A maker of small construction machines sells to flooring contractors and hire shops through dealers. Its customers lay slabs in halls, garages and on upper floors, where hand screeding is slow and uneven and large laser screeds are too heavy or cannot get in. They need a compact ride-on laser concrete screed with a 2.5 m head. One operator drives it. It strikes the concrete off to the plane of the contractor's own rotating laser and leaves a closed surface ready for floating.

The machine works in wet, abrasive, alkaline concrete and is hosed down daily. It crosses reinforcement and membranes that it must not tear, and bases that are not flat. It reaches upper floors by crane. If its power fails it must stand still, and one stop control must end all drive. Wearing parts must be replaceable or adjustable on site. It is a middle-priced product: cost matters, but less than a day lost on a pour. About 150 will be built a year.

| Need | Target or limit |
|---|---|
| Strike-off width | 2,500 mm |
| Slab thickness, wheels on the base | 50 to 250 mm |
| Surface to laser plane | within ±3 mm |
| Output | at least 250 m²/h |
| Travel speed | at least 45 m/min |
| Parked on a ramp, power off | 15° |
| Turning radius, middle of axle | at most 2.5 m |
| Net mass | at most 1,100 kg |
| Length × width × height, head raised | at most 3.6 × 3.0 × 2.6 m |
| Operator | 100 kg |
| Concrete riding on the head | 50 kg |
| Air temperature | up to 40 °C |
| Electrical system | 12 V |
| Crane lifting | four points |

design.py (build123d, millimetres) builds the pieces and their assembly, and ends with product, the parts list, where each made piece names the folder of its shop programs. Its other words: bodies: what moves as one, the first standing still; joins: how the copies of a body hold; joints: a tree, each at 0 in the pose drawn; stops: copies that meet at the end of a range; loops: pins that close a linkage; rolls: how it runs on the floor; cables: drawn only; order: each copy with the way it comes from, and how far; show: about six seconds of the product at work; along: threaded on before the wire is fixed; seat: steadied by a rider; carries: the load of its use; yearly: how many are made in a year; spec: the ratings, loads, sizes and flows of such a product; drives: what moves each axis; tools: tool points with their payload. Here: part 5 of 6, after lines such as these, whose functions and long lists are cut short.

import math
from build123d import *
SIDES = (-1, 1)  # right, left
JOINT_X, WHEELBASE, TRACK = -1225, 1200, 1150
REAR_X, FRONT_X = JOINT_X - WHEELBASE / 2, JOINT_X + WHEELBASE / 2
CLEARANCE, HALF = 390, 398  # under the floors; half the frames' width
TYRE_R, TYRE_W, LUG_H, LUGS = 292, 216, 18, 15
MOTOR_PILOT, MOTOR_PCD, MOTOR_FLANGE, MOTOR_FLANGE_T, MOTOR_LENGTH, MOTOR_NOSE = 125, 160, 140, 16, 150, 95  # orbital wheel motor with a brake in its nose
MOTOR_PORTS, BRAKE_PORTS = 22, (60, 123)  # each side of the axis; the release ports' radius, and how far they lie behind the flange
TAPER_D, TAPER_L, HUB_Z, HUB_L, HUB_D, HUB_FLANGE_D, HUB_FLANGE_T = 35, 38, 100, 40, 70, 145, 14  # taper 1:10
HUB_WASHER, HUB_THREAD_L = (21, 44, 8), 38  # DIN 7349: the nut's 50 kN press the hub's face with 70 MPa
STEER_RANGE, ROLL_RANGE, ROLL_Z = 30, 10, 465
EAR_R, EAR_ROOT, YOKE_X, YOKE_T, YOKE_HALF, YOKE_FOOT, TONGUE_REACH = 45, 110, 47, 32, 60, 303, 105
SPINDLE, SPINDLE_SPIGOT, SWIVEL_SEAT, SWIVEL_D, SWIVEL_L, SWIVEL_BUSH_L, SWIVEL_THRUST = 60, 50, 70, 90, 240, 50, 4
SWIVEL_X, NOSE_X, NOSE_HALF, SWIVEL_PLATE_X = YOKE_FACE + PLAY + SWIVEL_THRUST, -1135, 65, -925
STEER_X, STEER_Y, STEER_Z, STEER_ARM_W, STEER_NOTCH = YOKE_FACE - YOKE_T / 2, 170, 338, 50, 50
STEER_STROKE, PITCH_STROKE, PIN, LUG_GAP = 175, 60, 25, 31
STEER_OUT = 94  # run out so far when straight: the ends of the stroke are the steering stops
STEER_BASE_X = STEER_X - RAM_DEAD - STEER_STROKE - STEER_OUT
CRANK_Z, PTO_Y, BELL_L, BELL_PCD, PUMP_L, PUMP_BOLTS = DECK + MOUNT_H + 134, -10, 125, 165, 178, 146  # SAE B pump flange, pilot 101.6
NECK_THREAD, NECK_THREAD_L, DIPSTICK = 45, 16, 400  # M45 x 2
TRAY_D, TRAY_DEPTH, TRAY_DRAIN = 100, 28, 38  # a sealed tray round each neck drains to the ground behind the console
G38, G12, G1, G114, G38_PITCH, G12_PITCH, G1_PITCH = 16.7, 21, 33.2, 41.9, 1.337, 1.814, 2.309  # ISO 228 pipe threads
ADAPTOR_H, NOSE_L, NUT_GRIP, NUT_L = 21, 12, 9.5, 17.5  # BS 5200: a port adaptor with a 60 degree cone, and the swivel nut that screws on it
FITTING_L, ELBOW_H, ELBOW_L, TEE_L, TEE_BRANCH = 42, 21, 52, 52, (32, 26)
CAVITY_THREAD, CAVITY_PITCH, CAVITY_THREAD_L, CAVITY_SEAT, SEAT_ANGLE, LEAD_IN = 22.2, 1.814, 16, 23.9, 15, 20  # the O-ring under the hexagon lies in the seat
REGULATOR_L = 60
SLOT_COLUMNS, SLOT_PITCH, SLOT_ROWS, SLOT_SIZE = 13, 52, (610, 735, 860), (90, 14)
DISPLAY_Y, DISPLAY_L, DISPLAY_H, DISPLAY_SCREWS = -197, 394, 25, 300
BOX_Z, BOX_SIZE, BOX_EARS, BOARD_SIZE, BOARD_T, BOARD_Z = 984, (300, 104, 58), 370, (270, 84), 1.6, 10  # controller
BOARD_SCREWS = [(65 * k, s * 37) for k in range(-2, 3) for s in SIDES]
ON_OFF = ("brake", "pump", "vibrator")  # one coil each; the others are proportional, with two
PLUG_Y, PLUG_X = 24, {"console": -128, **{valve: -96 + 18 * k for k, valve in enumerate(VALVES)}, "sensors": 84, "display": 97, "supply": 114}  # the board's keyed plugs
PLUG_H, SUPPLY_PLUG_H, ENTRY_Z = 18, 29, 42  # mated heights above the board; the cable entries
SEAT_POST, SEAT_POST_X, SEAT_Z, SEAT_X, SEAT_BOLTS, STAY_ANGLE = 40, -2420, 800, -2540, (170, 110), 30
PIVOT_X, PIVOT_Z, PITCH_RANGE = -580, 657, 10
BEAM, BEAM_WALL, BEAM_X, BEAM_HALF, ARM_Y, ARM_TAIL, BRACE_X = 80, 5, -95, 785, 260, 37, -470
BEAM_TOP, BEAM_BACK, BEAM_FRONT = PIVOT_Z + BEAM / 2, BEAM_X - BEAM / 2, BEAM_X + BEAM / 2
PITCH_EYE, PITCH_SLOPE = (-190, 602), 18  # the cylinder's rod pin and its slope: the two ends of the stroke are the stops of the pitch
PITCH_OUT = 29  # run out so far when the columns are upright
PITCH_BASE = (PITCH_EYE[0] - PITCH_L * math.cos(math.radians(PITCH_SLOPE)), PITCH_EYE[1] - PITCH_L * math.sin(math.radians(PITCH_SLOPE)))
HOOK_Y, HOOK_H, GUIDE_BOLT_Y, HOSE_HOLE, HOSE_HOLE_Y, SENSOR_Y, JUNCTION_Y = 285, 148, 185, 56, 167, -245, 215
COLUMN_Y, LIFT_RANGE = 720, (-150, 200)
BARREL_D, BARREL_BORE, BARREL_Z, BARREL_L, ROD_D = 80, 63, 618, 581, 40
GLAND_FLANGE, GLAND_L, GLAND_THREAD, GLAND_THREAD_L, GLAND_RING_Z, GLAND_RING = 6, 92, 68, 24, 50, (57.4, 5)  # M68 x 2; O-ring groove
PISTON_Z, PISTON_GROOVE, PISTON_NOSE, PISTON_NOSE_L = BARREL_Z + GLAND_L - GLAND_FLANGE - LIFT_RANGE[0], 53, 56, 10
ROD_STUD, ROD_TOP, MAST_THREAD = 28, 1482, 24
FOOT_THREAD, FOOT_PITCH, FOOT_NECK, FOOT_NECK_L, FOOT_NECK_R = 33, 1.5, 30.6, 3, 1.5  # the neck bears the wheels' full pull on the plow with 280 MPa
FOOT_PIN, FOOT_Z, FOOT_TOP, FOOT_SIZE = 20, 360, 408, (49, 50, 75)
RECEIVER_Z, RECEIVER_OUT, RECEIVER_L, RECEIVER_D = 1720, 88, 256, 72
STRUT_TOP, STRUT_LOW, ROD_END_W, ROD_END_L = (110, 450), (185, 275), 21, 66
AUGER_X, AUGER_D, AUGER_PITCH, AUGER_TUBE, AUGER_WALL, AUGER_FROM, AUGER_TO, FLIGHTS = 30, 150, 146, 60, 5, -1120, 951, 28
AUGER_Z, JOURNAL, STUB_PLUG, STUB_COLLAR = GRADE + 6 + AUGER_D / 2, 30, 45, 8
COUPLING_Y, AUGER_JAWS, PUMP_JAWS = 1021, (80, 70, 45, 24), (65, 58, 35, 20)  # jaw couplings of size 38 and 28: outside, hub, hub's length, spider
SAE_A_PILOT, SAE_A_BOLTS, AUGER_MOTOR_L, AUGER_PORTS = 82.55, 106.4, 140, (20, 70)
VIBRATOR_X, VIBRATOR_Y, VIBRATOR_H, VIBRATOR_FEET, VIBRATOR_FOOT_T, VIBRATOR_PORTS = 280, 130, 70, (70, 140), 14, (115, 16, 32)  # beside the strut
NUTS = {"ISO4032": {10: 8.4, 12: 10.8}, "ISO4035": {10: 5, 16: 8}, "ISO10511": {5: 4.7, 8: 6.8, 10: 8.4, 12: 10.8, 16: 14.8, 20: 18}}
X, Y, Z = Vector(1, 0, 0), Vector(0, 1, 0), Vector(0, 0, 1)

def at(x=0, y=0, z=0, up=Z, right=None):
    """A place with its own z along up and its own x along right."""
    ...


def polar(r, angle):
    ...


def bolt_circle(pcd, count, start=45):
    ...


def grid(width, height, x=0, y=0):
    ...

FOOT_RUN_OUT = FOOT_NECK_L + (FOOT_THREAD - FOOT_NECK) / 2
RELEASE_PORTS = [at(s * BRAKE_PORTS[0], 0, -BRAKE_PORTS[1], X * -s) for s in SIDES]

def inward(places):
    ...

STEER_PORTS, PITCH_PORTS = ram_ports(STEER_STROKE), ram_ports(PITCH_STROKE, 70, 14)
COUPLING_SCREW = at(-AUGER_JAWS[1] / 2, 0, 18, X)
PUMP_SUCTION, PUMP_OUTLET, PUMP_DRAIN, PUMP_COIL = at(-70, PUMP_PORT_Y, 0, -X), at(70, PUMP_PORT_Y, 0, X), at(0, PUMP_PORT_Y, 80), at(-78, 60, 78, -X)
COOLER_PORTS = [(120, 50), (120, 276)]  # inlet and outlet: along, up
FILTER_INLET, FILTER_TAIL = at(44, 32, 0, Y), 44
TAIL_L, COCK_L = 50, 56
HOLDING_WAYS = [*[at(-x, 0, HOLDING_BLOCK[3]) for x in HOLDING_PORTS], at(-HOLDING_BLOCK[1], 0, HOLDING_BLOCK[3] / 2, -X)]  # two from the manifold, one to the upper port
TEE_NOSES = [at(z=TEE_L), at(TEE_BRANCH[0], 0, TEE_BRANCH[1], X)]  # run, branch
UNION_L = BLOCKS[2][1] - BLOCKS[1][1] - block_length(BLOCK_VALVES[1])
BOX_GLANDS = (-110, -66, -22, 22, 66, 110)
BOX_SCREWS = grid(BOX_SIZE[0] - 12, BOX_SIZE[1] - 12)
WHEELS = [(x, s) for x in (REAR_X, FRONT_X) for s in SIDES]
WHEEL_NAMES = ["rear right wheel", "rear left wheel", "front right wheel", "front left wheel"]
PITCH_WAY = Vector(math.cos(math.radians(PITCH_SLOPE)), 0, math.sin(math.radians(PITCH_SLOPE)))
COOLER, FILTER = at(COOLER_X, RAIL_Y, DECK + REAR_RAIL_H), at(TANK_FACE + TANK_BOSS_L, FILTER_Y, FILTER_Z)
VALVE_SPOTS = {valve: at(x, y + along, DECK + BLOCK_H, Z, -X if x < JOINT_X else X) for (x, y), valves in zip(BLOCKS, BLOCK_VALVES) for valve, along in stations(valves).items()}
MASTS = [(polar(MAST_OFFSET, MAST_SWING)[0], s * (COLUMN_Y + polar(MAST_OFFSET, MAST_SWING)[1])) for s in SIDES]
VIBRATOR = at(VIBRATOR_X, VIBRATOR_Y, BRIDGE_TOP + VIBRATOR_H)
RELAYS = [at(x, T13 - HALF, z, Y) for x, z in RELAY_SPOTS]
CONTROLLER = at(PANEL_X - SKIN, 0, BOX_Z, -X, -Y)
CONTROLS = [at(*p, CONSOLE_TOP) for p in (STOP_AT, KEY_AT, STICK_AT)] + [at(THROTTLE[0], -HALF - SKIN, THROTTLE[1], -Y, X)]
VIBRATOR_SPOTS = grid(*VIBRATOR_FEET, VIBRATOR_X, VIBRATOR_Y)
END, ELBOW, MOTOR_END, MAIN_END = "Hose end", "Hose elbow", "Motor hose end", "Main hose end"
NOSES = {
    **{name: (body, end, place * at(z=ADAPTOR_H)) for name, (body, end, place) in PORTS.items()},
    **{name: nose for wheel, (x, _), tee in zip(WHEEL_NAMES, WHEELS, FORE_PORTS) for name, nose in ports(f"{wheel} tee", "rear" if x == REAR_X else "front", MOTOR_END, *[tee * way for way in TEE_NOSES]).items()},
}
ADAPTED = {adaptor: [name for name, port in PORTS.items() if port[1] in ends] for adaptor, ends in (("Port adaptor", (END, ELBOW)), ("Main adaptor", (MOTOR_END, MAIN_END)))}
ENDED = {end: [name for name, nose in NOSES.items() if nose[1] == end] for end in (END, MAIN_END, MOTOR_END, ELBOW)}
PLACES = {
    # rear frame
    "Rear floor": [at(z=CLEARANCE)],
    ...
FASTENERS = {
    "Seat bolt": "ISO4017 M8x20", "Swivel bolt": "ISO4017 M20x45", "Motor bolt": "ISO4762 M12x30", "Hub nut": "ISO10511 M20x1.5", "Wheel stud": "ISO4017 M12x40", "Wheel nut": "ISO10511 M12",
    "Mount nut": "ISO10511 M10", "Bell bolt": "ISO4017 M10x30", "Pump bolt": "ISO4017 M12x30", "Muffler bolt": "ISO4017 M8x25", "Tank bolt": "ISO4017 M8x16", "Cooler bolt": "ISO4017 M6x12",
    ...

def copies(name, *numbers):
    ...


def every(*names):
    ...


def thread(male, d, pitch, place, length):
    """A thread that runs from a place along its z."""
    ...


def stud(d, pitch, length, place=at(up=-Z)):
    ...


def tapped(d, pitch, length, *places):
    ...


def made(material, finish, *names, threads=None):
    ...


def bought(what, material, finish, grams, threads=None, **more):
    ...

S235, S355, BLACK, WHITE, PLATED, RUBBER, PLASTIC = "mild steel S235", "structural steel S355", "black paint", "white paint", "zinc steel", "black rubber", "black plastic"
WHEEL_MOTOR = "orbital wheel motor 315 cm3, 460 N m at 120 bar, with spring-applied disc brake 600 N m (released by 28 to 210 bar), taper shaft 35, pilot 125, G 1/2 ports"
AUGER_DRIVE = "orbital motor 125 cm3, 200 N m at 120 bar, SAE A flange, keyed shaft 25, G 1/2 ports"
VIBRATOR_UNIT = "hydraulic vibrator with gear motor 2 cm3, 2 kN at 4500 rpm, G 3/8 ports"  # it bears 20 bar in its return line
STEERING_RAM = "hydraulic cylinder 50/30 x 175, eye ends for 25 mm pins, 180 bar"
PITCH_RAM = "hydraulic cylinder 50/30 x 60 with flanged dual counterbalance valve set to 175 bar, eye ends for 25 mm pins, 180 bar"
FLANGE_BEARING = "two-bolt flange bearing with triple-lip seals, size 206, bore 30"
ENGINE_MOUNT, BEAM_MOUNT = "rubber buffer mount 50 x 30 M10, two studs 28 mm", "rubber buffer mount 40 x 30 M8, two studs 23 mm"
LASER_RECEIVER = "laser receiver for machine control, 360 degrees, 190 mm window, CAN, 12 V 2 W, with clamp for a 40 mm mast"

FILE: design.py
PANEL_THREAD = stud(22, 1.5, 16)
VALVE_THREAD = stud(CAVITY_THREAD, CAVITY_PITCH, CAVITY_THREAD_L - 3)
PORT_THREAD, MAIN_THREAD, TANK_THREAD = stud(G38, G38_PITCH, 12), stud(G12, G12_PITCH, 12), stud(G1, G1_PITCH, 16)
PORT_NUT, MAIN_NUT = tapped(G38, G38_PITCH, NUT_GRIP, at(up=-Z)), tapped(G12, G12_PITCH, NUT_GRIP, at(up=-Z))
NOSE = at(z=ADAPTOR_H, up=-Z)


def port_threads(places):
    return tapped(G38, G38_PITCH, 13, *inward(places))


def left_hand(threads):
    return [{**one, "hand": "left"} for one in threads]


PIECES = {
    **made(S235, BLACK, "Rear floor", "Joint ear", "Motor plate", "Motor gusset", "Cover post", "Steering post", "Footboard cheek", "Footboard", "Seat stay", "Seat plate",
           "Lower tongue", "Upper tongue", "Front floor", "Nose plate", "Swivel plate", "Tower", "Pitch foot lug", "Pin keeper", "Battery cleat", "Battery bar", "Right lifting eye", "Left lifting eye", "Grab rail",
           "Oil tank front", "Oil tank back", "Fuel tank front", "Fuel tank back", "Tank foot", "Tank boss", "Filler neck", "Beam gusset", "Lifting hook", "Pitch lug", "Column saddle", "Column cap",
           "Port boss", "Fork end", "Upper strut lug", "Lower strut lug", "Head bracket", "Auger housing", "Housing rib", "Bearing plate", "Auger motor plate",
           "Tank flange", "Idle shoe", "Drive shoe", "Hanger lug", "Hanger back", "Hanger cheek", "Hanger sole", "Screed beam", "Screed end", "Trowel", "Screed bridge"),
    **made(S355, BLACK, "Right rear rail", "Left rear rail", "Joint tube", "Tail tube", "Seat post", "Right front rail", "Left front rail", "Front tube", "Crossbeam", "Lift arm", "Arm boss",
           "Tie bar", "Auger tube", "Idle stub", "Drive stub", "Spindle", "Swivel tube", "Keel", "Step tube", "Yoke plate", "Steering arm", "Steering lever", "Fixed fork", "Floating fork"),
    **made(S235, WHITE, "Console tab", "Rail backer", "Lid rest"),
    **made("stainless steel 304", "stainless steel", "Muffler shield"),
    **made(S355, BLACK, "Arm brace", threads=tapped(12, 1.75, BEAM_WALL, *[at(s * GUIDE_BOLT_Y, 0, BEAM / 2, -Z) for s in SIDES])),
    **made("steel DC01", WHITE, "Hood", "Console", "Console top", "Valve cover", "Valve cover face", "Lid", "Lid cheek"),
    **made("phosphor bronze", "phosphor bronze", "King bush", "Swivel bush", "Arm bush"),
    **made("alloy steel 42CrMo4", "blackened steel", "King pin", "Cylinder pin", "Arm pin", "Foot pin"),
    **made("steel C45", "blackened steel", "Hub", "Strut sleeve"),
    **made(S355, PLATED, "Swivel washer"),
    **made("aluminium 6061-T6", "aluminium", "Manifold", "Rear manifold"),
    **made("aluminium 6061-T6", BLACK, "Mast", "Mast clamp"),
    **made("wear steel 450 HB", BLACK, "Plow"),
    **made("steel C45", BLACK, "Auger flight"),
    **made("FR4", "green plastic", "Controller board"),
    **made(S355, BLACK, "Barrel", threads=tapped(GLAND_THREAD, 2, GLAND_THREAD_L + 1, at(), at(z=BARREL_L, up=-Z))),
    **made("steel C45", "blackened steel", "Gland", threads=stud(GLAND_THREAD, 2, GLAND_THREAD_L - 5, at(z=GLAND_FLANGE + 5))),
    **made("alloy steel 42CrMo4", "chrome", "Column rod", threads=stud(FOOT_THREAD, FOOT_PITCH, ROD_STUD - FOOT_RUN_OUT, at(z=-ROD_STUD))),
    **made(S355, "blackened steel", "Rod foot", threads=tapped(FOOT_THREAD, FOOT_PITCH, ROD_STUD + 2.5, at(z=FOOT_TOP - FOOT_Z, up=-Z))),
    **made(S235, BLACK, "Hose loop", "Intake duct"),
    **{name: {"bought": size} for name, size in FASTENERS.items()},
    # wheels and drives
    "Tyre": bought("foam-filled lug tyre 23 x 8.5-12", "rubber", RUBBER, 26000),
    "Rim": bought("steel wheel 7 x 12, four holes on 110, centre bore 76", "steel", "#4a4c48 paint", 7500),
    "Wheel motor": bought(WHEEL_MOTOR, "cast iron", BLACK, 16000, tapped(G12, G12_PITCH, 16, *[at(s * MOTOR_PORTS, 0, -MOTOR_LENGTH) for s in SIDES]) + port_threads(inward(RELEASE_PORTS))),
    "Wheel motor shaft": bought(WHEEL_MOTOR, "steel", "steel", 2000, stud(20, 1.5, HUB_THREAD_L, at(z=HUB_Z + TAPER_L - 2))),
    "Hub washer": bought("thick washer DIN 7349 21 x 44 x 8, hardened", "steel", PLATED, 74),
    "Steering cylinder": bought(STEERING_RAM, "steel", BLACK, 3660, port_threads(STEER_PORTS)),
    "Steering rod": bought(STEERING_RAM, "steel", "chrome", 2570),
    "Pitch cylinder": bought(PITCH_RAM, "steel", BLACK, 4200, port_threads(PITCH_PORTS)),
    "Pitch rod": bought(PITCH_RAM, "steel", "chrome", 1940),
    "Auger motor": bought(AUGER_DRIVE, "cast iron", BLACK, 5400, tapped(G12, G12_PITCH, 16, *[at(s * AUGER_PORTS[0], 48, AUGER_PORTS[1], -Y) for s in SIDES])),
    "Auger motor shaft": bought(AUGER_DRIVE, "steel", "steel", 450),
    "Auger coupling": bought("flexible jaw coupling size 38, 325 N m, keyed bores 30 and 25", "steel", "blackened steel", 2900, tapped(8, 1.25, (AUGER_JAWS[1] - JOURNAL) / 2, COUPLING_SCREW)),
    "Bearing housing": bought(FLANGE_BEARING, "cast iron", BLACK, 620),
    "Bearing outer ring": bought(FLANGE_BEARING, "bearing steel", "steel", 170),
    "Bearing inner ring": bought(FLANGE_BEARING, "bearing steel", "steel", 140),
    "Auger key": bought("parallel key DIN 6885 A 8 x 7 x 40", "steel", "steel", 17),
    "Vibrator": bought(VIBRATOR_UNIT, "aluminium", "#8e1616 paint", 3900),
    "Vibrator cap": bought(VIBRATOR_UNIT, "stainless steel", "stainless steel", 290),
    "Vibrator motor": bought(VIBRATOR_UNIT, "aluminium", BLACK, 1400, tapped(G38, G38_PITCH, 13, *[at(VIBRATOR_PORTS[0], s * VIBRATOR_PORTS[1], VIBRATOR_PORTS[2], -Z) for s in SIDES])),
    "Vibrator rotor": bought(VIBRATOR_UNIT, "steel", "steel", 1200),
    "Isolator plate": bought(BEAM_MOUNT, "zinc steel", PLATED, 28, stud(8, 1.25, 23)),
    "Isolator rubber": bought(BEAM_MOUNT, "rubber", RUBBER, 36.6),
    "Catch bolt": bought("flange bolt DIN 6921 M10x60, 8.8", "steel", PLATED, 51, stud(10, 1.5, 26, at(z=-60))),
    # engine bay
    "Engine": bought("air-cooled V-twin petrol engine 688 cm3, 17 kW at 3600 rpm, 12 V starter and 26 A charging coil, keyed shaft 28.575", "aluminium", "dark grey paint", 45000,
                     tapped(10, 1.5, 22, *[at(x, 0, z, -Y) for x, z in bolt_circle(BELL_PCD, 4)]) + tapped(8, 1.25, 18, *[at(s * 50, 0, 165, -Y) for s in SIDES])),
    "Muffler": bought("muffler with tailpipe for a 688 cm3 V-twin", "stainless steel", "stainless steel", 4200),
    "Engine mount plate": bought(ENGINE_MOUNT, "zinc steel", PLATED, 47, stud(10, 1.5, 28)),
    "Engine mount rubber": bought(ENGINE_MOUNT, "rubber EPDM", RUBBER, 57),
    "Bell housing": bought("bell housing, engine bolt circle 165 to SAE B, 125 long", "aluminium", "aluminium", 2100, tapped(12, 1.75, 18, *[at(s * PUMP_BOLTS / 2, 0, BELL_L, -Z) for s in SIDES])),
    "Pump coupling": bought("flexible jaw coupling size 28, 95 N m, keyed 28.575 to SAE B spline", "steel", "steel", 1500),
    "Pump": bought("pressure-compensated axial piston pump, SAE B, stroke limited to 15 cm3, set to 120 bar, with standby coil 12 V 1.5 A (zero stroke without current)", "cast iron", "dark grey paint", 15000,
                   tapped(G114, G1_PITCH, 20, *inward([PUMP_SUCTION])) + tapped(G12, G12_PITCH, 16, *inward([PUMP_OUTLET])) + port_threads([PUMP_DRAIN])),
    "Oil cooler": bought("air-blast oil cooler 6 kW at 40 K, with foam seal, thermostat and suction fan 12 V 80 W", "aluminium", BLACK, 6500, tapped(G12, G12_PITCH, 16, *[at(x, -26, z, Y) for x, z in COOLER_PORTS])),
    "Oil filter": bought("spin-on return filter 10 um, 80 l/min, G 1 outlet with hose tail", "aluminium", "dark grey paint", 1300, stud(G1, G1_PITCH, 15, at(up=-X)) + tapped(G12, G12_PITCH, 16, *inward([FILTER_INLET]))),
    "Suction strainer": bought("flanged tank-wall suction strainer 100 l/min with gasket and 38 mm hose tail", "steel", PLATED, 1300),
    "Suction tail": bought("hose tail G 1 1/4 with bonded seal, for 38 mm hose", "steel", PLATED, 280, stud(G114, G1_PITCH, 16)),
    "Fuel pickup": bought("tank-wall fuel cock G 1 with seal, filter bowl and an 8 mm hose tail each side", "brass", "brass", 380, TANK_THREAD),
    "Drain tail": bought("hose tail G 1 with bonded seal, for 10 mm hose", "steel", PLATED, 200, TANK_THREAD),
    "Power relay": bought("sealed mini ISO changeover relay 12 V 40 A with mounting tab", "PA6", PLASTIC, 35),
    "Filler cap": bought("vented filler cap M45 x 2 with dipstick", "PA6", PLASTIC, 70, stud(NECK_THREAD, 2, 13)),
    "Spill tray": bought("filler neck spill tray with drain spigot, for a 54 neck in a 100 hole", "rubber NBR", RUBBER, 75),
    "Battery": bought("starter battery 12 V 45 Ah", "PP", PLASTIC, 13000),
    "Isolator": bought("battery isolator 12 V 150 A with 30 A fuse, for the plus post", "brass", "red plastic", 220, tapped(6, 1, 13, at(-14, -16, 9, X))),
    # hydraulics
    "Control valve": bought("proportional 4/3 screw-in valve size 10, closed centre, two coils 12 V 1.5 A", "steel", BLACK, 950, VALVE_THREAD),
    "Solenoid valve": bought("4/2 screw-in valve size 10, coil 12 V 1.5 A; at rest P is shut and A and B are open to T", "steel", BLACK, 600, VALVE_THREAD),
    "Relief valve": bought("screw-in relief valve for a size 10 four-way cavity, 140 bar, 60 l/min", "steel", BLACK, 250, VALVE_THREAD),
    "Holding valve": bought("banjo-mounted dual counterbalance valve G 3/8, set to 175 bar", "steel", BLACK, 1350, PORT_THREAD + port_threads(HOLDING_WAYS)),
    "Flow regulator": bought("in-line pressure-compensated flow regulator G 3/8, fixed at 9 l/min", "steel", PLATED, 160, PORT_THREAD + port_threads([at(z=REGULATOR_L)])),
    "Port adaptor": bought("adaptor G 3/8 with captive seal to BS 5200 cone G 3/8", "steel", PLATED, 55, PORT_THREAD + stud(G38, G38_PITCH, NOSE_L, NOSE)),
    "Main adaptor": bought("adaptor G 1/2 with captive seal to BS 5200 cone G 1/2", "steel", PLATED, 85, MAIN_THREAD + stud(G12, G12_PITCH, NOSE_L, NOSE)),
    "Hose end": bought("crimped hose end with swivel nut G 3/8, 210 bar", "steel", PLATED, 95, PORT_NUT),
    "Hose elbow": bought("crimped hose end with swivel nut G 3/8, 90 degrees, 210 bar", "steel", PLATED, 110, PORT_NUT),
    "Motor hose end": bought("crimped hose end with swivel nut G 1/2 for 3/8 inch hose, 210 bar", "steel", PLATED, 115, MAIN_NUT),
    "Main hose end": bought("crimped hose end with swivel nut G 1/2 for 1/2 inch hose, 90 degrees, 210 bar", "steel", PLATED, 170, MAIN_NUT),
    "Motor tee": bought("adjustable run tee G 1/2 with O-ring and two BS 5200 cones", "steel", PLATED, 200, MAIN_THREAD + [thread(True, G12, G12_PITCH, nose, NOSE_L) for nose in inward(TEE_NOSES)]),
    "Gallery plug": bought("screw plug G 1/2 with captive seal", "steel", PLATED, 45, MAIN_THREAD),
    "Port plug": bought("screw plug G 3/8 with captive seal", "steel", PLATED, 28, PORT_THREAD),
    "Union": bought("swivel union G 1/2 with captive seals, 60 between faces", "steel", PLATED, 270, MAIN_THREAD + stud(G12, G12_PITCH, 12, at(z=UNION_L))),
    "Grease nipple": bought("straight cone grease nipple M6 x 1", "steel", PLATED, 3, stud(6, 1, 5.5)),
    # seals, clips and links
    "Rod seal": bought("hydraulic rod seal 40 x 50 x 7, polyurethane u-cup, 400 bar", "TPU", "blue rubber", 5),
    "Piston seal": bought("double-acting hydraulic piston seal 63 x 53 x 7, polyurethane, 250 bar", "TPU", "blue rubber", 7),
    "Wear ring": bought("guide tape 9.5 x 1.5, PTFE with bronze, cut to length for a 63 bore", "PTFE", "phosphor bronze", 8, flexible=True),
    "King shim": bought("pack of shim rings DIN 988 35 x 45, 2 thick as drawn", "steel", "steel", 10),
    "Wiper": bought("steel-cased rod wiper 40 x 50 x 7, NBR", "rubber NBR", RUBBER, 12),
    "Guide bush": bought("wrapped composite bush 40 x 44 x 40", "steel", "steel", 78),
    "Gland ring": {"bought": "ORING 57x3.5"},
    "King clip": bought("shaft circlip DIN 471 35 x 1.5, groove 33 x 1.6", "spring steel", "blackened steel", 4, flexible=True),
    "Auger clip": bought("shaft circlip DIN 471 30 x 1.5, groove 28.6 x 1.6", "spring steel", "blackened steel", 3.3, flexible=True),
    "Pin clip": bought("shaft circlip DIN 471 25 x 1.2, groove 23.9 x 1.3", "spring steel", "blackened steel", 1.9, flexible=True),
    "Foot clip": bought("shaft circlip DIN 471 20 x 1.2, groove 19 x 1.3", "spring steel", "blackened steel", 1.3, flexible=True),
    "Rod end": bought("male rod end M16 x 2, steel on steel, ball 16 x 21", "steel", PLATED, 185, stud(16, 2, 40, at(z=-ROD_END_L))),
    "Left-hand rod end": bought("male rod end M16 x 2 left-hand, steel on steel, ball 16 x 21", "steel", PLATED, 185, left_hand(stud(16, 2, 40, at(z=-ROD_END_L)))),
    "Left-hand nut": bought("thin nut DIN 439 M16 left-hand", "steel", PLATED, 19, left_hand(tapped(16, 2, NUTS["ISO4035"][16], at()))),
    "Mast cap": bought("ribbed end plug for a 40 x 3 tube", "rubber EPDM", RUBBER, 8),
    "Grommet": bought("cable grommet 6 in a 12 hole, for 2 mm sheet", "rubber EPDM", RUBBER, 1.2),
    "Hose grommet": bought("hose grommet 50 in a 56 hole, for 5 mm wall", "rubber NBR", RUBBER, 9),
    # sensors and controls
    "Receiver": bought(LASER_RECEIVER, "aluminium", BLACK, 2100, tapped(10, 1.5, 20, at(40, up=-X))),
    "Receiver window": bought(LASER_RECEIVER, "PC", "#5e1414 plastic", 400),
    "Receiver knob": bought("star knob 50, M10x30 stud, DIN 6336", "PA6", PLASTIC, 50, stud(10, 1.5, 30)),
    "Lid knob": bought("star knob 32, M6x12 stud, DIN 6336", "PA6", PLASTIC, 14, stud(6, 1, 12)),
    "Tilt sensor": bought("two-axis tilt sensor, CAN, 12 V 1 W", "aluminium", BLACK, 380),
    "Cord clip": bought("rubber-lined cable clamp DIN 3016, 6 x 12", "steel", PLATED, 6),
    "Junction box": bought("sealed CAN junction box, five M12 sockets", "aluminium", BLACK, 450),
    "Stop button": bought("emergency stop button 22 mm, 40 mm head, twist release, 1 NC, 10 A", "PA6", "red plastic", 60, PANEL_THREAD),
    "Key switch": bought("ignition key switch 22 mm, off, run and start, 12 V 20 A", "PA6", PLASTIC, 70, PANEL_THREAD),
    "Joystick": bought("two-axis Hall joystick 22 mm, 5 V", "PA6", PLASTIC, 70, PANEL_THREAD),
    "Throttle lever": bought("side-mount throttle lever with friction hold", "PA6", PLASTIC, 320, PANEL_THREAD),
    "Panel nut": bought("ring nut M22 x 1.5", "PA6", PLASTIC, 3, tapped(22, 1.5, 6, at())),
    "Toggle switch": bought("sealed toggle switch 12 mm, on-off-on, 12 V 10 A", "PA6", "chrome", 24, stud(12, 0.75, 11, at())),
    "Toggle nut": bought("panel nut M12 x 0.75", "brass", "chrome", 1.5, tapped(12, 0.75, 2.5, at())),
    "Grade display": bought("grade display, two rows of lamps, keys for auto or manual and grade offset on each side, CAN, 12 V 3 W", "aluminium", WHITE, 800, tapped(5, 0.8, 12, *[at(0, s * DISPLAY_SCREWS / 2) for s in SIDES])),
    "Controller box": bought("sealed die-cast enclosure 300 x 104 x 61 with six cable entries", "aluminium", "grey paint", 830,
                             tapped(4, 0.7, 12, *[at(*p, BOX_SIZE[2], -Z) for p in BOX_SCREWS]) + tapped(3, 0.5, 8, *[at(*p, BOARD_Z, -Z) for p in BOARD_SCREWS])
                             + tapped(6, 1, 8, *[at(s * BOX_EARS / 2) for s in SIDES])),
    "Controller lid": bought("lid with gasket for the die-cast enclosure 300 x 104", "aluminium", "grey paint", 250),
    "Seat": bought("pan seat with presence switch, four M8 on 170 x 110", "PP", PLASTIC, 3200, tapped(8, 1.25, 14, *[at(*p) for p in grid(*SEAT_BOLTS)])),
}


# ---------------------------------------------------------------- what moves as one

def quarter(k, *names):
    """The copies of these pieces that belong to the kth wheel."""
    return [copy for name in names for count in [len(PLACES[name]) // 4] for copy in copies(name)[k * count:(k + 1) * count]]


def half(k, *names):
    """The first (0) or the second (1) half of the copies of these pieces."""
    return [copy for name in names for count in [len(PLACES[name]) // 2] for copy in copies(name)[k * count:(k + 1) * count]]


def fittings(body):
    """The adaptors and hose ends on a body."""
    return [f"{piece}-{k + 1}" for piece, names in {**ADAPTED, **ENDED}.items() for k, name in enumerate(names) if NOSES[name][0] == body]


def adaptors(*parts):
    """The adaptors in the ports whose names begin so."""
    return [f"{piece}-{k + 1}" for piece, names in ADAPTED.items() for k, name in enumerate(names) if name.startswith(parts)]


ROD_PIECES = ("Column rod", "Piston seal", "Wear ring", "Rod foot", "Mast clamp", "Mast clamp screw", "Pinch screw", "Mast", "Mast cap", "Receiver", "Receiver window", "Receiver knob",
              "Foot pin", "Foot clip")
FRONT_VALVES = copies("Control valve", *range(3, 8)) + ["Solenoid valve-2"]
BODIES = {
    "rear": ["Rear floor-1"],
    "yoke": every("Yoke plate", "Lower tongue", "Upper tongue", "Spindle", "King bush", "Swivel washer", "Swivel bolt", "Steering lever", "Hose loop") + ["Cylinder pin-2", "Pin clip-2", "Pin keeper-3"],
    "steering barrel": ["Steering cylinder-1"] + fittings("steering barrel"),
    "steering rod": ["Steering rod-1"],
    "front": every("Front floor", "Right front rail", "Left front rail", "Front tube", "Keel", "Nose plate", "Swivel plate", "Swivel tube", "Swivel bush", "Grease nipple", "Tower", "Pitch foot lug", "Union", "Valve cover",
                   "Valve cover face", "Cover screw", "Arm pin", "Gallery plug", "Manifold") + half(1, "Motor plate", "Motor gusset", "Wheel motor", "Motor bolt", "Motor tee") + copies("Manifold bolt", 3, 4, 5, 6)
             + FRONT_VALVES + fittings("front") + ["Port plug-3", "Cylinder pin-3"] + copies("Pin clip", 3, 5, 6) + copies("Pin keeper", 4, 6, 7),
    **{wheel: quarter(k, "Wheel motor shaft", "Hub", "Hub washer", "Hub nut", "Wheel stud", "Rim", "Tyre", "Wheel nut") for k, wheel in enumerate(WHEEL_NAMES)},
    "pitch barrel": ["Pitch cylinder-1"] + fittings("pitch barrel"),
    "pitch rod": ["Pitch rod-1"],
    "lift frame": every("Crossbeam", "Lift arm", "Arm brace", "Arm boss", "Arm bush", "Beam gusset", "Lifting hook", "Pitch lug", "Column saddle", "Column cap", "Cap screw", "Hose guide bolt", "Hose guide nut",
                        "Junction box", "Sensor screw", "Barrel", "Holding valve", "Gland", "Guide bush", "Rod seal", "Wiper", "Gland ring", "Hose grommet")
                  + ["Tilt sensor-1", "Cylinder pin-4", "Pin clip-4", "Pin keeper-5"] + copies("Port boss", 1, 2, 3, 4) + fittings("lift frame"),
    "right rod": half(0, *ROD_PIECES),
    "left rod": half(1, *ROD_PIECES),
    "head": every("Tie bar", "Fixed fork", "Floating fork", "Fork end", "Upper strut lug", "Lower strut lug", "Strut sleeve", "Rod end", "Left-hand rod end", "Jam nut", "Left-hand nut", "Strut bolt", "Strut nut",
                  "Head bracket", "Head pivot bolt", "Bracket bolt", "Bracket nut", "Auger housing", "Housing rib", "Bearing plate", "Auger motor plate", "Idle shoe", "Drive shoe", "Shoe stud", "Shoe nut",
                  "Plow", "Plow washer", "Plow bolt", "Plow nut", "Bearing housing", "Bearing outer ring", "Bearing bolt", "Auger motor", "Auger motor screw", "Hanger back", "Hanger cheek", "Hanger sole", "Hanger lug",
                  "Jack screw", "Jack nut", "Hanger washer", "Hanger bolt", "Hanger nut", "Isolator plate", "Isolator rubber", "Isolator nut", "Catch bolt", "Catch jam nut", "Catch nut", "Screed beam", "Screed end",
                  "Trowel", "Screed bridge", "Vibrator", "Vibrator cap", "Vibrator motor", "Vibrator bolt", "Vibrator nut", "Flow regulator", "Head sensor screw", "Head sensor nut", "Cord clip") + ["Tilt sensor-2"] + fittings("head"),
    "auger": every("Auger tube", "Auger flight", "Idle stub", "Auger clip", "Drive stub", "Auger key", "Auger coupling", "Coupling set screw", "Bearing inner ring", "Auger motor shaft"),
    "unbalance": ["Vibrator rotor-1"],
}


def onto(host, *guests, how="weld"):
    """Joins of every guest to one host."""
    return [[guest, host, how] for group in guests for guest in ([group] if isinstance(group, str) else group)]


def in_pairs(guests, hosts, how="weld"):
    """Joins of the guests, shared out evenly, to the hosts."""
    return [[guest, hosts[k * len(hosts) // len(guests)], how] for k, guest in enumerate(guests)]


# The frames, head and auger are MAG fillet welded; tanks and covers are TIG welded.
JOINS = [
    *onto("Rear floor-1", every("Right rear rail", "Left rear rail", "Joint tube", "Tail tube", "Steering post", "Battery cleat"), "Joint ear-1", half(0, "Motor plate", "Motor gusset")),
    *onto("Right rear rail-1", "Joint tube-1", "Tail tube-1", "Cover post-1", "Intake duct-1"), *onto("Left rear rail-1", "Joint tube-1", "Tail tube-1", "Cover post-2"),
    *onto("Joint tube-1", "Joint ear-2"), *in_pairs(copies("Motor gusset"), copies("Motor plate")),
    *onto("Steering post-1", copies("Steering arm")), *onto("Step tube-1", every("Footboard cheek", "Footboard")), *onto("Tail tube-1", copies("Footboard cheek")),
    *onto("Footboard-1", every("Footboard cheek", "Seat post")), *onto("Seat post-1", "Seat stay-1", "Seat plate-1"), *onto("Seat plate-1", "Seat stay-1"),
    *onto("Yoke plate-1", every("Lower tongue", "Upper tongue", "Spindle", "Steering lever", "Hose loop")),
    *in_pairs(copies("King bush"), every("Lower tongue", "Upper tongue"), "press"),
    *onto("Front floor-1", every("Right front rail", "Left front rail", "Front tube", "Nose plate", "Swivel plate", "Tower", "Pitch foot lug", "Keel"), half(1, "Motor plate", "Motor gusset")),
    *onto("Front tube-1", copies("Tower")),
    *onto("Right front rail-1", "Front tube-1", "Swivel plate-1"), *onto("Left front rail-1", "Front tube-1", "Swivel plate-1"),
    *onto("Swivel tube-1", "Nose plate-1", "Swivel plate-1"), *onto("Swivel tube-1", copies("Swivel bush"), how="press"),
    *in_pairs(copies("Pin keeper"), ["Joint ear-2", "Steering arm-1", "Steering lever-1", "Pitch foot lug-2", "Pitch lug-2", "Tower-1", "Tower-4"]),
    *in_pairs(copies("Tyre"), copies("Rim"), "press"),  # the filling presses the beads on their seats
    *onto("Oil tank front-1", "Oil tank back-1", copies("Tank boss", 1, 2), "Tank flange-1"), *onto("Oil tank back-1", copies("Tank foot", 1, 2), "Filler neck-1", "Port boss-5"),
    *onto("Fuel tank front-1", "Fuel tank back-1", "Tank boss-3"), *onto("Fuel tank back-1", copies("Tank foot", 3, 4), "Filler neck-2", "Port boss-6"),
    *onto("Engine-1", "Pump coupling-1", how="press"),
    *onto("Battery-1", "Isolator-1", how="clamp"),
    *onto("Console-1", every("Console tab", "Rail backer", "Grab rail")), *in_pairs(copies("Clinch nut"), ["Hood-1", "Console top-1"], "press"), *onto("Valve cover-1", copies("Valve cover face")),
    *onto("Lid-1", every("Lid cheek", "Lid rest")),
    *onto("Crossbeam-1", every("Lift arm", "Beam gusset", "Pitch lug", "Column saddle")), *in_pairs(copies("Lift arm"), ["Arm brace-1"]),
    *[join for name in ("Arm boss", "Beam gusset", "Lifting hook") for join in in_pairs(copies(name), copies("Lift arm"))],
    *in_pairs(copies("Arm bush"), copies("Arm boss"), "press"),
    *in_pairs(copies("Port boss", 1, 2, 3, 4), copies("Barrel")), *in_pairs(copies("Column cap"), copies("Barrel"), "clamp"),
    *in_pairs(copies("Guide bush"), copies("Gland"), "press"), *in_pairs(copies("Wiper"), copies("Gland"), "press"),
    *in_pairs(copies("Rod seal"), copies("Gland"), "press"), *in_pairs(copies("Gland ring"), copies("Gland"), "press"), *in_pairs(copies("Piston seal"), copies("Column rod"), "press"),
    *in_pairs(every("King clip", "Pin clip", "Foot clip", "Auger clip"), every("King pin", "Cylinder pin", "Arm pin", "Foot pin", "Idle stub"), "snap"),
    *in_pairs(copies("Mast"), copies("Mast clamp"), "clamp"), *in_pairs(copies("Mast cap"), copies("Mast"), "press"),
    *onto("Tie bar-1", every("Fixed fork", "Floating fork", "Upper strut lug")), *in_pairs(every("Fixed fork", "Floating fork"), copies("Fork end")),
    *onto("Auger housing-1", every("Lower strut lug", "Housing rib")), *onto("Idle shoe-1", "Bearing plate-1"), *onto("Drive shoe-1", "Bearing plate-2", "Auger motor plate-1"),
    *onto("Auger tube-1", every("Auger flight", "Idle stub", "Drive stub")),
    *in_pairs(copies("Hanger cheek"), copies("Hanger back")), *in_pairs(copies("Hanger cheek"), copies("Hanger sole")), *in_pairs(copies("Hanger lug"), copies("Hanger back")),
    *onto("Screed beam-1", every("Screed end", "Trowel", "Screed bridge")),
]


def hinge(name, on, moves, point, axis, span=None, **more):
    return {"name": name, "type": "hinge", "on": on, "moves": moves, "at": list(point), "axis": list(axis), **({"range": [-span, span]} if span else {}), **more}


def slide(name, on, moves, point, axis, span):
    return {"name": name, "type": "slide", "on": on, "moves": moves, "at": list(point), "axis": list(axis), "range": list(span)}


PITCH_FOOT = (PITCH_BASE[0], 0, PITCH_BASE[1])
# Strut, plow, hangers, seat, masts and receivers are set with tools or knobs and then clamped; they have no joints here
# The two swings and the cross slope follow their loops, and go no further than the cylinders take them.
JOINTS = [
    hinge("steering", "rear", "yoke", (JOINT_X, 0, ROLL_Z), Z, STEER_RANGE),
    hinge("frame roll", "yoke", "front", (SWIVEL_X + SWIVEL_L / 2, 0, ROLL_Z), X, ROLL_RANGE, holds_by="load"),
    hinge("steering swing", "rear", "steering barrel", (STEER_BASE_X, STEER_Y, STEER_Z), Z),
    slide("steering stroke", "steering barrel", "steering rod", (STEER_BASE_X, STEER_Y, STEER_Z), X, (-STEER_OUT, STEER_STROKE - STEER_OUT)),
    *[hinge(wheel, "rear" if x == REAR_X else "front", wheel, (x, s * (HALF + MOTOR_NOSE / 2), TYRE_R), Y) for wheel, (x, s) in zip(WHEEL_NAMES, WHEELS)],
    hinge("head pitch", "front", "lift frame", (PIVOT_X, 0, PIVOT_Z), Y, PITCH_RANGE),
    hinge("pitch swing", "front", "pitch barrel", PITCH_FOOT, Y),
    slide("pitch stroke", "pitch barrel", "pitch rod", PITCH_FOOT, PITCH_WAY, (-PITCH_OUT, PITCH_STROKE - PITCH_OUT)),
    slide("right column", "lift frame", "right rod", (0, -COLUMN_Y, PISTON_Z), Z, LIFT_RANGE),
    slide("left column", "lift frame", "left rod", (0, COLUMN_Y, PISTON_Z), Z, LIFT_RANGE),
    hinge("cross slope", "right rod", "head", (0, -COLUMN_Y, FOOT_Z), X),
    hinge("auger", "head", "auger", (AUGER_X, 0, AUGER_Z), Y),
    hinge("vibrator", "head", "unbalance", VIBRATOR.position, X),
]
LOOPS = [
    {"between": ["steering rod", "yoke"], "at": [STEER_X, STEER_Y, STEER_Z], "axis": list(Z)},
    {"between": ["pitch rod", "lift frame"], "at": [PITCH_EYE[0], 0, PITCH_EYE[1]], "axis": list(Y)},
    {"between": ["head", "left rod"], "type": "slot", "at": [0, COLUMN_Y, FOOT_Z], "axis": list(X), "along": list(Y)},
]
STOPS = [
    *[{"joint": "frame roll", "at": s * ROLL_RANGE, "between": ["Nose plate-1", "Upper tongue-1"]} for s in SIDES],
    *[{"joint": joint, "at": end, "between": [f"Column rod-{k + 1}", f"Gland-{2 * k + i + 1}"]} for k, joint in enumerate(("right column", "left column")) for i, end in enumerate(LIFT_RANGE)],
]

# At 120 bar: 23.6 kN from a 50 bore and 15.1 kN from its annulus, 22 kN from a column's annulus; 140 bar at the relief valve.
# Counterbalance valves on the cylinders hold the pitch and both columns, with a burst hose too, and relieve shocks.
# Steering is rated pulling, on a lever of 170; pitch is rated lifting, on a lever of 175, and presses down with 2600 N m.
# The pump gives 54 l/min at most: 29 N m and 11 kW at 120 bar, of the engine's 45 N m and 17 kW, and 1.1 m/s in the suction tails. Without current it stands by at zero stroke.
# Screeding takes about 43 l/min (auger 25, vibrator 9, travel and columns the rest), and full travel speed 38. Of that 5 to 7 kW become heat, which the cooler sheds into outside air at 33 to 47 K.
# The regulator holds the vibrator to 9 l/min, 4500 rpm; at rest its valve joins both lines to the tank, so that it runs down freely.
DRIVES = [
    *[{"joint": wheel, "by": [f"Wheel motor-{k + 1}", f"Wheel motor shaft-{k + 1}"], "rated": 460, "peak": 540, "speed": 180, "brake": True} for k, wheel in enumerate(WHEEL_NAMES)],
    {"joint": "steering", "by": ["Steering cylinder-1", "Steering rod-1"], "rated": 2400, "peak": 2800, "speed": 15},
    {"joint": "head pitch", "by": ["Pitch cylinder-1", "Pitch rod-1"], "rated": 3900, "peak": 4500, "speed": 5},
    *[{"joint": joint, "by": [f"Barrel-{k + 1}", f"Column rod-{k + 1}"], "rated": 22000, "peak": 26000, "speed": 50} for k, joint in enumerate(("right column", "left column"))],
    {"joint": "auger", "by": ["Auger motor-1", "Auger motor shaft-1"], "rated": 200, "peak": 240, "speed": 1200},
    {"joint": "vibrator", "by": ["Vibrator motor-1", "Vibrator rotor-1"], "rated": 3, "peak": 3.7, "speed": 27000},
]


# ---------------------------------------------------------------- order of assembly

def direction(way):
    return [round(v, 4) + 0 for v in Vector(way).normalized()]


def put(what, way=Z, travel=300):
    return [{"put": [what] if isinstance(what, str) else what, "from": direction(way), "travel": travel}]


def each(what, way=Z, travel=300):
    return [step for copy in what for step in put(copy, way, travel)]


def bring(what, *moves):
    """A way in of several straight moves, listed from its place outward."""
    return [{"put": [what] if isinstance(what, str) else what, "path": [[round(v, 2) + 0 for v in move] for move in moves]}]


def axial(what, travel=60, sign=1):
    """Copies that go in along their own axes; those that come the same way share a step."""
    ways = {}
    for copy in copies(what) if isinstance(what, str) else what:
        name, number = copy.rsplit("-", 1)
        ways.setdefault(tuple(direction(Plane(PLACES[name][int(number) - 1]).z_dir * sign)), []).append(copy)
    return [step for way, group in ways.items() for step in put(group, way, travel)]


def singly(what, travel):
    """As axial, one at a time where there is little room."""
    return [step for copy in what for step in axial([copy], travel)]


def first(what):
    return [{"put": [what] if isinstance(what, str) else what}]


def group(name, *steps):
    return [{"group": name, "steps": [step for some in steps for step in some]}]


def axle_plates(k):
    return put(half(k, "Motor plate"), -Z) + put(half(k, "Motor gusset"), -Z)


def tank(name, number, *sockets):
    return group(name, first(f"{name} back-1"), put(f"{name} front-1", X), put(list(sockets), X, 40), put(half(number - 1, "Tank foot") + [f"Port boss-{4 + number}"], -Z, 40), put(f"Filler neck-{number}", Z, 40),
                 axial([f"Port plug-{number}"], 20))


def mounts(name, numbers, count):
    """The parts of rubber mounts, which come as units."""
    return [copy for n in numbers for copy in (f"{name} plate-{n}", f"{name} rubber-{n}", f"{name} plate-{n + count}")]


def wheel(k):
    way = Y * WHEELS[k][1]
    return (put(quarter(k, "Wheel motor", "Wheel motor shaft"), way) + axial(quarter(k, "Motor bolt")) + group(f"hub {k + 1}", first(quarter(k, "Hub")), axial(quarter(k, "Wheel stud")))
            + put(f"@hub {k + 1}", way, 100) + axial(quarter(k, "Hub washer")) + axial(quarter(k, "Hub nut"))
            + group(f"wheel {k + 1}", first(quarter(k, "Rim")), put(quarter(k, "Tyre"), way)) + put(f"@wheel {k + 1}", way) + axial(quarter(k, "Wheel nut")))


def column(k):
    """One cylinder, built and tested on the bench."""
    steps = []
    for n in (2 * k + 1, 2 * k + 2):
        steps += group(f"gland {n}", first(f"Gland-{n}"), axial([f"Guide bush-{n}"]), axial([f"Rod seal-{n}"], 40, -1), axial([f"Wiper-{n}"], 20), axial([f"Gland ring-{n}"]))
    steps += group(f"rod {k + 1}", first(half(k, "Column rod")), axial(half(k, "Piston seal"), 620), [{"put": half(k, "Wear ring"), "in_place": "wound"}])
    return steps + group(f"column {k + 1}", first(half(k, "Barrel")), axial(copies("Port boss", 2 * k + 1, 2 * k + 2), 30), put(f"@rod {k + 1}", Z, 850), put(f"@gland {2 * k + 1}", -Z, 350), put(f"@gland {2 * k + 2}", Z, 400),
                         put(half(k, "Rod foot"), -Z, 50)) + put(f"@column {k + 1}", X, 150)


BLOCK_HOSE_ENDS = copies(MAIN_END, 2, 1, 4, 3, 6, 5)  # the main hoses go on the manifolds before tanks and engine cover them
ORDER = [
    # rear frame
    *first("Rear floor-1"), *put(["Right rear rail-1", "Left rear rail-1"]), *put(["Joint tube-1", "Tail tube-1"]), *put("Joint ear-1", -Z), *put(["Joint ear-2", "Battery cleat-1", *copies("Cover post")]), *put("Intake duct-1"),
    *put("Steering post-1", -Z), *put(copies("Steering arm"), X, 80), *axle_plates(0), *axial(copies("Pin keeper", 1, 2), 20),
    *put(copies("Footboard cheek"), -X), *put("Footboard-1", -X, 400), *put("Step tube-1", -Z, 80), *put("Seat post-1"), *put("Seat stay-1", -X), *put("Seat plate-1"),

    # centre joint and front frame
    *group("yoke", first("Yoke plate-1"), put("Spindle-1", X, 60), put("Lower tongue-1", -X), put("Upper tongue-1"), put(copies("Steering lever"), Y, 80), put("Hose loop-1", -Z, 30), axial(["Pin keeper-3"], 20), axial("King bush", 40)),
    *put("@yoke", X), *put("King shim-1", X, 100), *axial("King pin", 250), *put("King shim-2", -Z, 20), *put("King clip-1", -Z, 20),
    *group("front frame", first("Front floor-1"), put(every("Right front rail", "Left front rail", "Nose plate")), put(every("Front tube", "Swivel plate")), put("Swivel tube-1", -X),
           put(every("Tower", "Pitch foot lug")), put("Keel-1", -Z), axle_plates(1), axial(copies("Pin keeper", 4, 6, 7), 20), axial("Swivel bush", 70), axial("Grease nipple", 20)),
    *put("@front frame", X, 350), *axial("Swivel washer", 30), *axial("Swivel bolt"),
    *put(["Steering cylinder-1", "Steering rod-1"], Y, 400), *axial(copies("Cylinder pin", 1, 2), 80), *put(copies("Pin clip", 1, 2), Z, 10),
    # manifolds
    *group("rear block", first("Rear manifold-1"), axial(copies("Control valve", 1, 2) + ["Solenoid valve-1", "Relief valve-1"], 80), axial(adaptors("rear block"), 30)),
    *group("front blocks", first("Manifold-1"), axial("Union", 30), put("Manifold-2", Y, 30), axial(FRONT_VALVES, 80), axial(adaptors("front block") + copies("Gallery plug"), 30)),
    *put("@rear block", Z, 600), *put("@front blocks", Z, 400), *axial("Manifold bolt", 40), *singly(BLOCK_HOSE_ENDS, 10),
    # battery, tanks and engine
    *axial("Power relay", 20), *axial("Relay screw", 20), *put("Battery-1", Z, 300), *put("Battery bar-1", Z, 40), *axial(every("Short battery screw", "Long battery screw"), 210), *put("Isolator-1", Z, 40), *axial("Terminal screw", 30),
    *tank("Oil tank", 1, "Tank boss-1", "Tank boss-2", "Tank flange-1"), *tank("Fuel tank", 2, "Tank boss-3"), *put("@Oil tank", Z, 600), *put("@Fuel tank", Z, 600), *axial("Tank bolt", 30),
    *axial("Suction strainer", 160), *axial("Strainer bolt", 20), *put("Oil filter-1", X, 60), *axial(every("Fuel pickup", "Drain tail") + adaptors("filter"), 35),
    *group("power unit", first("Engine-1"), [step for n in range(1, 5) for step in put(mounts("Engine mount", [n], 4), -Z, 60)], singly(half(1, "Mount nut"), 20),
           put("Pump coupling-1", Y, 80), put("Bell housing-1", Y, 130), singly(copies("Bell bolt"), 40), put("Pump-1", Y, 60), axial("Pump bolt", 40), put("Muffler-1", Y, 300),
           put("Muffler shield-1", Z, 170), axial("Muffler bolt", 30), axial(["Suction tail-1", *adaptors("pump")], 30)),
    *put("@power unit", Z, 600), *axial(half(0, "Mount nut"), 40),
    *group("cooler", first("Oil cooler-1"), axial(adaptors("cooler"), 30)), *put("@cooler", Z, 450), *axial("Cooler bolt", 30),
    # wheels
    *[step for k in range(4) for step in wheel(k)], *axial("Motor tee", 30), *axial(adaptors("axle", "steering") + ["Port plug-3"], 15),
    # lift frame and columns
    *group("lift frame", first("Crossbeam-1"), put(every("Lift arm", "Pitch lug"), -X), put(copies("Column saddle"), X), put("Arm brace-1"), put(copies("Beam gusset")), put(copies("Lifting hook")),
           put("Arm boss-1", -Y, 100), put("Arm boss-2", Y, 100), axial(["Pin keeper-5"], 20), axial("Arm bush", 50), axial("Hose grommet", 20)),
    *group("pitch cylinder", first(["Pitch cylinder-1", "Pitch rod-1"]), axial(adaptors("pitch"), 30)), *put("@pitch cylinder", PITCH_WAY.cross(Y), 150),
    *put("@lift frame", Z, 300), *axial("Arm pin", 140), *axial(copies("Pin clip", 5, 6), 20, -1),
    *singly(copies("Cylinder pin", 3, 4), 80), *axial(copies("Pin clip", 3, 4), 15, -1),
    *column(0), *column(1), *put(copies("Column cap"), X, 100), *axial("Cap screw"), *axial("Holding valve", 30), *axial(adaptors("column"), 30),
    *put(["Tilt sensor-1", "Junction box-1"], Z, 60), *axial("Sensor screw", 70), *put(copies("Hose guide nut"), Z, 30), *axial("Hose guide bolt"),
    # head
    *group("auger", first("Auger tube-1"), each(copies("Auger flight")[::2], Z * -1, 100), each(copies("Auger flight")[1::2], Z, 100), put("Idle stub-1", -Y, 60), put("Drive stub-1", Y, 60)),
    *group("tie bar", first("Tie bar-1"), put(copies("Upper strut lug"), X + Z, 60), put(["Fixed fork-1", "Floating fork-1"], -X, 60), put(["Fixed fork-2", "Floating fork-2"], X, 60), put("Fork end-1", -Y, 60),
           put("Fork end-2", Y, 60)),
    *group("strut", first("Strut sleeve-1"), axial(every("Jam nut", "Left-hand nut"), 20), axial(every("Rod end", "Left-hand rod end"), 50)),
    *[step for k in (0, 1) for step in group(f"hanger {k + 1}", first(half(k, "Hanger back")), put(half(k, "Hanger cheek"), X, 60), put(half(k, "Hanger sole"), -Z, 60), put(half(k, "Hanger lug"), Z, 30))],
    *group("idle shoe", first("Idle shoe-1"), put("Bearing plate-1", -Z, 30), axial(copies("Shoe stud", 1, 2), 50)),
    *group("drive shoe", first("Drive shoe-1"), put(["Bearing plate-2", "Auger motor plate-1"], -Z, 30), axial(copies("Shoe stud", 3, 4, 5, 6), 50)),
    *group("beam", first("Screed beam-1"), put("Screed end-1", -Y, 60), put("Screed end-2", Y, 60), put(copies("Trowel"), X, 60), put(copies("Screed bridge")),
           put(every("Vibrator", "Vibrator cap", "Vibrator motor", "Vibrator rotor"), Z, 100), axial("Vibrator bolt", 40), [step for nut, (x, y) in zip(copies("Vibrator nut"), VIBRATOR_SPOTS) for step in bring(nut, Z * -20, Y * (y - VIBRATOR_Y), Z * 200)],
           axial("Flow regulator", 30), axial(adaptors("vibrator"), 30), axial("Catch jam nut", 20),
           [step for n in range(1, 5) for step in put(mounts("Isolator", [n], 4), Z, 40)], singly(half(0, "Isolator nut"), 22), put("@hanger 1", Z, 60), put("@hanger 2", Z, 60), axial(half(1, "Isolator nut"), 22),
           axial("Catch bolt", 70), singly(copies("Catch nut"), 22)),
    *group("head", first("Auger housing-1"), put(copies("Housing rib")), put(copies("Lower strut lug"), X), put("@idle shoe", -Z), put("@drive shoe", -Z), axial("Shoe nut", 40),
           put(["Tilt sensor-2", "Cord clip-1"], Z, 30), axial("Head sensor screw", 70), axial("Head sensor nut", 20),
           put(copies("Head bracket")), axial("Bracket bolt", 40), axial("Bracket nut", 200), put("@beam", X, 100), axial("Hanger washer", 10), axial("Hanger bolt", 35), axial("Hanger nut", 25),
           axial("Jack nut", 20), axial("Jack screw", 50), put("@auger", -Z),
           put(half(0, "Bearing housing", "Bearing outer ring", "Bearing inner ring"), -Y, 80), bring(half(1, "Bearing housing", "Bearing outer ring", "Bearing inner ring"), Y * 92.6, Z * -200), axial("Bearing bolt", 40), axial("Auger clip", 15),
           bring("Auger key-1", X * 10, Z * -150), put("Auger coupling-1", Y, 150), axial("Coupling set screw", 20), put(["Auger motor-1", "Auger motor shaft-1"], Y, 80), axial("Auger motor screw", 40),
           axial(adaptors("auger"), 30), put("Plow-1", -X, 100), axial("Plow washer", 10), axial("Plow bolt", 40), axial("Plow nut", 20),
           put("@tie bar"), axial("Head pivot bolt", 30), put("@strut", X, 150), axial("Strut bolt", 80), axial("Strut nut", 30)),
    *bring("@head", Z * -80, X * 700), *axial("Foot pin", 100), *axial("Foot clip", 15, -1),
    # masts
    *put(copies("Mast clamp"), Z, 40), *axial("Mast clamp screw"), *put(copies("Mast"), Z, 150), *axial("Pinch screw", 40),
    *put(half(0, "Receiver", "Receiver window"), Z, 450), *put(half(1, "Receiver", "Receiver window"), Z, 450), *axial("Receiver knob", 40), *axial("Mast cap", 20),
    # hoses, crimped to length: their swivel nuts are run onto the adaptors
    *singly([end for end in every(*ENDED) if end not in BLOCK_HOSE_ENDS], 10),
    # covers
    *group("valve cover", first("Valve cover-1"), put("Valve cover face-1", -X, 40), put("Valve cover face-2", X, 40)), *put("@valve cover"), *axial("Cover screw", 30),
    *group("controller", first("Controller box-1"), axial("Controller board"), axial("Board screw"), axial("Controller lid", 30), axial("Controller lid screw", 30)),
    *group("console", first("Console-1"), put(every("Console tab", "Rail backer"), X), put("Grab rail-1", -X, 60), put("Grommet-1", -X, 15), axial("Throttle lever", 70), axial(["Panel nut-4"], 50)),
    *group("console top", first("Console top-1"), axial(half(1, "Clinch nut"), 20), put("@controller", -X, 40), axial("Controller screw", 20),
           axial(every("Stop button", "Key switch", "Joystick"), 70), axial(copies("Panel nut", 1, 2, 3), 50), axial("Toggle switch", 40, -1), axial("Toggle nut", 40), put("Grade display-1", Z, 30),
           axial("Display screw", 20)),
    *put("@console", Z, 650), *axial("Console screw", 30), *put("@console top", Z, 200), *axial("Top screw", 20),
    *put("Right lifting eye-1", -Y, 30), *put("Left lifting eye-1", Y, 30), *axial("Eye bolt screw", 40), *axial("Spill tray", 50), *axial("Filler cap", DIPSTICK + 10),
    *group("hood", first("Hood-1"), axial(half(0, "Clinch nut"), 20)), *put("@hood", Z, 500), *axial("Hood screw", 30),
    *group("lid", first("Lid-1"), put(copies("Lid rest"), -X, 30), put("Lid cheek-1", -Y, 30), put("Lid cheek-2", Y, 30)), *put("@lid", Z, 300), *axial("Lid washer", 20), *axial("Lid screw", 30), *axial("Lid knob", 30),
    *put("Seat-1", Z, 60), *axial("Seat washer", 10), *axial("Seat bolt", 30),
]


# ---------------------------------------------------------------- hoses and cables

def cable(d, *stops, finish=RUBBER):
    """A way from one end to the other. A name says which body the stops after it are tied to; the ends are places that face the cable."""
    tied = []
    for stop in stops:
        if isinstance(stop, str):
            body = stop
        else:
            tied.append((body, stop))
    points = [stop.position if isinstance(stop, Location) else Vector(stop) for _, stop in tied]
    legs = [(b - a).normalized() for a, b in zip(points, points[1:])]
    ways = [Plane(tied[0][1]).z_dir, *[a + b for a, b in zip(legs, legs[1:])], -Plane(tied[-1][1]).z_dir]
    return {"d": d, "finish": finish, "through": [[body, [round(v, 1) for v in point], direction(way)] for (body, _), point, way in zip(tied, points, ways)]}


def mouth(port):
    """Where the hose leaves the end on this port."""
    _, end, nose = NOSES[port]
    return nose * (at(ELBOW_L, 0, ELBOW_H, X) if end in (ELBOW, MAIN_END) else at(z=FITTING_L))


def hose(d, start, *stops):
    """A way from one port to another."""
    return cable(d, NOSES[start][0], mouth(start), *stops[:-1], NOSES[stops[-1]][0], mouth(stops[-1]))


def relay(number, x, y):
    return RELAYS[number - 1] * at(7 * x, 26 + 7 * y, 30)


def socket(valve):
    return VALVE_SPOTS[valve] * at(-30, 0, 50 if valve in ON_OFF else 102)


def entry(number):
    return CONTROLLER * at(BOX_GLANDS[-number], -BOX_SIZE[1] / 2 - 5, ENTRY_Z, -Y)


def board_lead(number, plug):
    """Inside the controller: the wires from an entry to one of the board's plugs."""
    x, top = BOX_GLANDS[-number], BOARD_Z + BOARD_T + (SUPPLY_PLUG_H if plug == "supply" else PLUG_H)
    way, end = [Vector(x, 14 - BOX_SIZE[1] / 2, ENTRY_Z)], Vector(PLUG_X[plug], -PLUG_Y, top)
    if abs(end.X - x) >= 20:
        way.append(Vector((x + end.X) / 2, -PLUG_Y, ENTRY_Z))
    arrives = (way[-1] - end).normalized() + Z * (plug != "supply")
    return cable(4 if plug == "supply" else 2.5, "rear", entry(number) * Rot(180, 0, 0), *[(CONTROLLER * Pos(p)).position for p in way], CONTROLLER * Plane(end, z_dir=arrives).location)


def contacts(number, side=0):
    return CONTROLS[number] * (at(7 * side, 0, -38, X * side) if side else at(z=-46, up=-Z))


def junction(x, side):
    return at(BEAM_X + 16 * x, JUNCTION_Y + 74 * side, BEAM_TOP + 38, Y * side)


def receiver_lead(side, coil_top, coil_foot, *stops):
    """A coiled cord under a receiver, which takes up the column's travel, and its further way in a spiral wrap."""
    body, (x, y), way = f"{side} rod", MASTS[side == "left"], Vector(coil_foot) - Vector(coil_top)
    top, foot, steps = at(*coil_top, way), at(*coil_foot, way), COIL_STEPS * COIL_TURNS
    heights = [COIL_TAIL, *[1.5 * COIL_TAIL + (way.length - 3 * COIL_TAIL) * k / steps for k in range(steps + 1)], way.length - COIL_TAIL]
    turns = [(top * Pos(*polar(COIL_R, 360 * k / COIL_STEPS), z)).position for k, z in enumerate(heights)]
    plug = at(x - RECEIVER_OUT, y, RECEIVER_Z - RECEIVER_L / 2 - 34, -Z)
    return [cable(CORD, body, plug, coil_top, *turns, *inward([foot])), cable(SPIRAL_LEAD, body, foot, *stops)]


# Pressure hoses are SAE 100R17, 210 bar, of 1/2, 3/8 and 1/4 inch bore, and are laid to their least radii of 90, 65 and 50 or more.
MAIN_HOSE, HOSE, PILOT_HOSE, SUCTION_HOSE, DIP_HOSE, DRAIN_HOSE = 20, 16, 13, 48, 26, 12
HARNESS, LEAD, STARTER_LEAD = 10, 6, 9
SPIRAL_LEAD, CORD, COIL_R, COIL_TAIL, COIL_TURNS, COIL_STEPS = 16, 3, 11, 20, 7, 6  # the receivers' cords, in their spiral wrap and where they coil
TRAY_SPIGOTS, DRAIN_SLOT = [tray * at(-TRAY_DRAIN, 0, -TRAY_DEPTH - 14, -Z) for tray in PLACES["Spill tray"]], SLOT_PITCH * (SLOT_COLUMNS // 2)
IN_LOOP = [(STEER_X, y, YOKE_FOOT - 30) for y in (-3, -28, 26)]  # where the pressure, return and brake hoses pass the yoke's loop
HOSES = [
    cable(SUCTION_HOSE, "rear", PLACES["Suction strainer"][0] * at(z=TAIL_L), PLACES["Suction tail"][0] * at(z=TAIL_L)),
    # pump to the rear block; return through cooler and filter, and down to the far end of the tank
    hose(MAIN_HOSE, "pump outlet 1", (-1437, 248, 443), (-1499, 238, 409), (-1629, 214, 440), "rear block inlet 1"),
    hose(MAIN_HOSE, "rear block inlet 2", (-1613, 252, 418), (-1507, 281, 412), (-1447, 295, 450), "cooler 1"),
    hose(MAIN_HOSE, "cooler 2", "filter 1"),
    cable(DIP_HOSE, "rear", FILTER * at(-FILTER_TAIL, up=-X), (-1898, 187, 770), (-1932, 145, 703), (-1935, 69, 588), at(-1930, 0, 470, (0, 1, 2))),
    # pressure and return bow in under the king pin, through the yoke's loop, which gives them the length for full lock and roll
    hose(MAIN_HOSE, "rear block outlet 1", (-1653, -83, 387), (-1580, -77, 344), (-1400, -20, 265), "yoke", IN_LOOP[0], "front", (-975, -135, 255), (-846, -234, 382), "front block inlet 1"),
    hose(MAIN_HOSE, "rear block outlet 2", (-1652, -100, 320), (-1560, -100, 300), (-1380, -52, 248), "yoke", IN_LOOP[1], "front", (-980, -180, 252), (-820, -240, 365), "front block inlet 2"),
    # travel: a valve for each axle, whose two motors are teed in parallel and so take the full pressure and differ in a turn
    hose(HOSE, "rear block rear travel 1", (-1613, 43, 425), (-1572, 28, 376), (-1555, -27, 306), (-1583, -130, 271), (-1652, -203, 283), "rear right wheel tee 2"),
    hose(HOSE, "rear block rear travel 2", (-1585, 41, 443), (-1551, 37, 344), (-1570, 73, 247), (-1610, 141, 227), (-1671, 212, 275), "rear left wheel tee 2"),
    hose(HOSE, "rear right wheel tee 1", [REAR_X, 0, 262], "axle rear motor 2"),
    hose(HOSE, "rear left wheel tee 1", [REAR_X, 0, 300], "axle rear motor 1"),
    hose(HOSE, "front block front travel 1", (-563, -114, 424), (-507, -86, 356), (-416, -67, 281), (-384, -127, 241), (-415, -201, 245), "front right wheel tee 2"),
    hose(HOSE, "front block front travel 2", (-548, -121, 456), (-494, -121, 391), (-447, -89, 336), (-398, 4, 291), (-399, 129, 283), (-457, 202, 289), "front left wheel tee 2"),
    hose(HOSE, "front right wheel tee 1", [FRONT_X, 0, 270], "axle front motor 2"),
    hose(HOSE, "front left wheel tee 1", [FRONT_X, 0, 305], "axle front motor 1"),
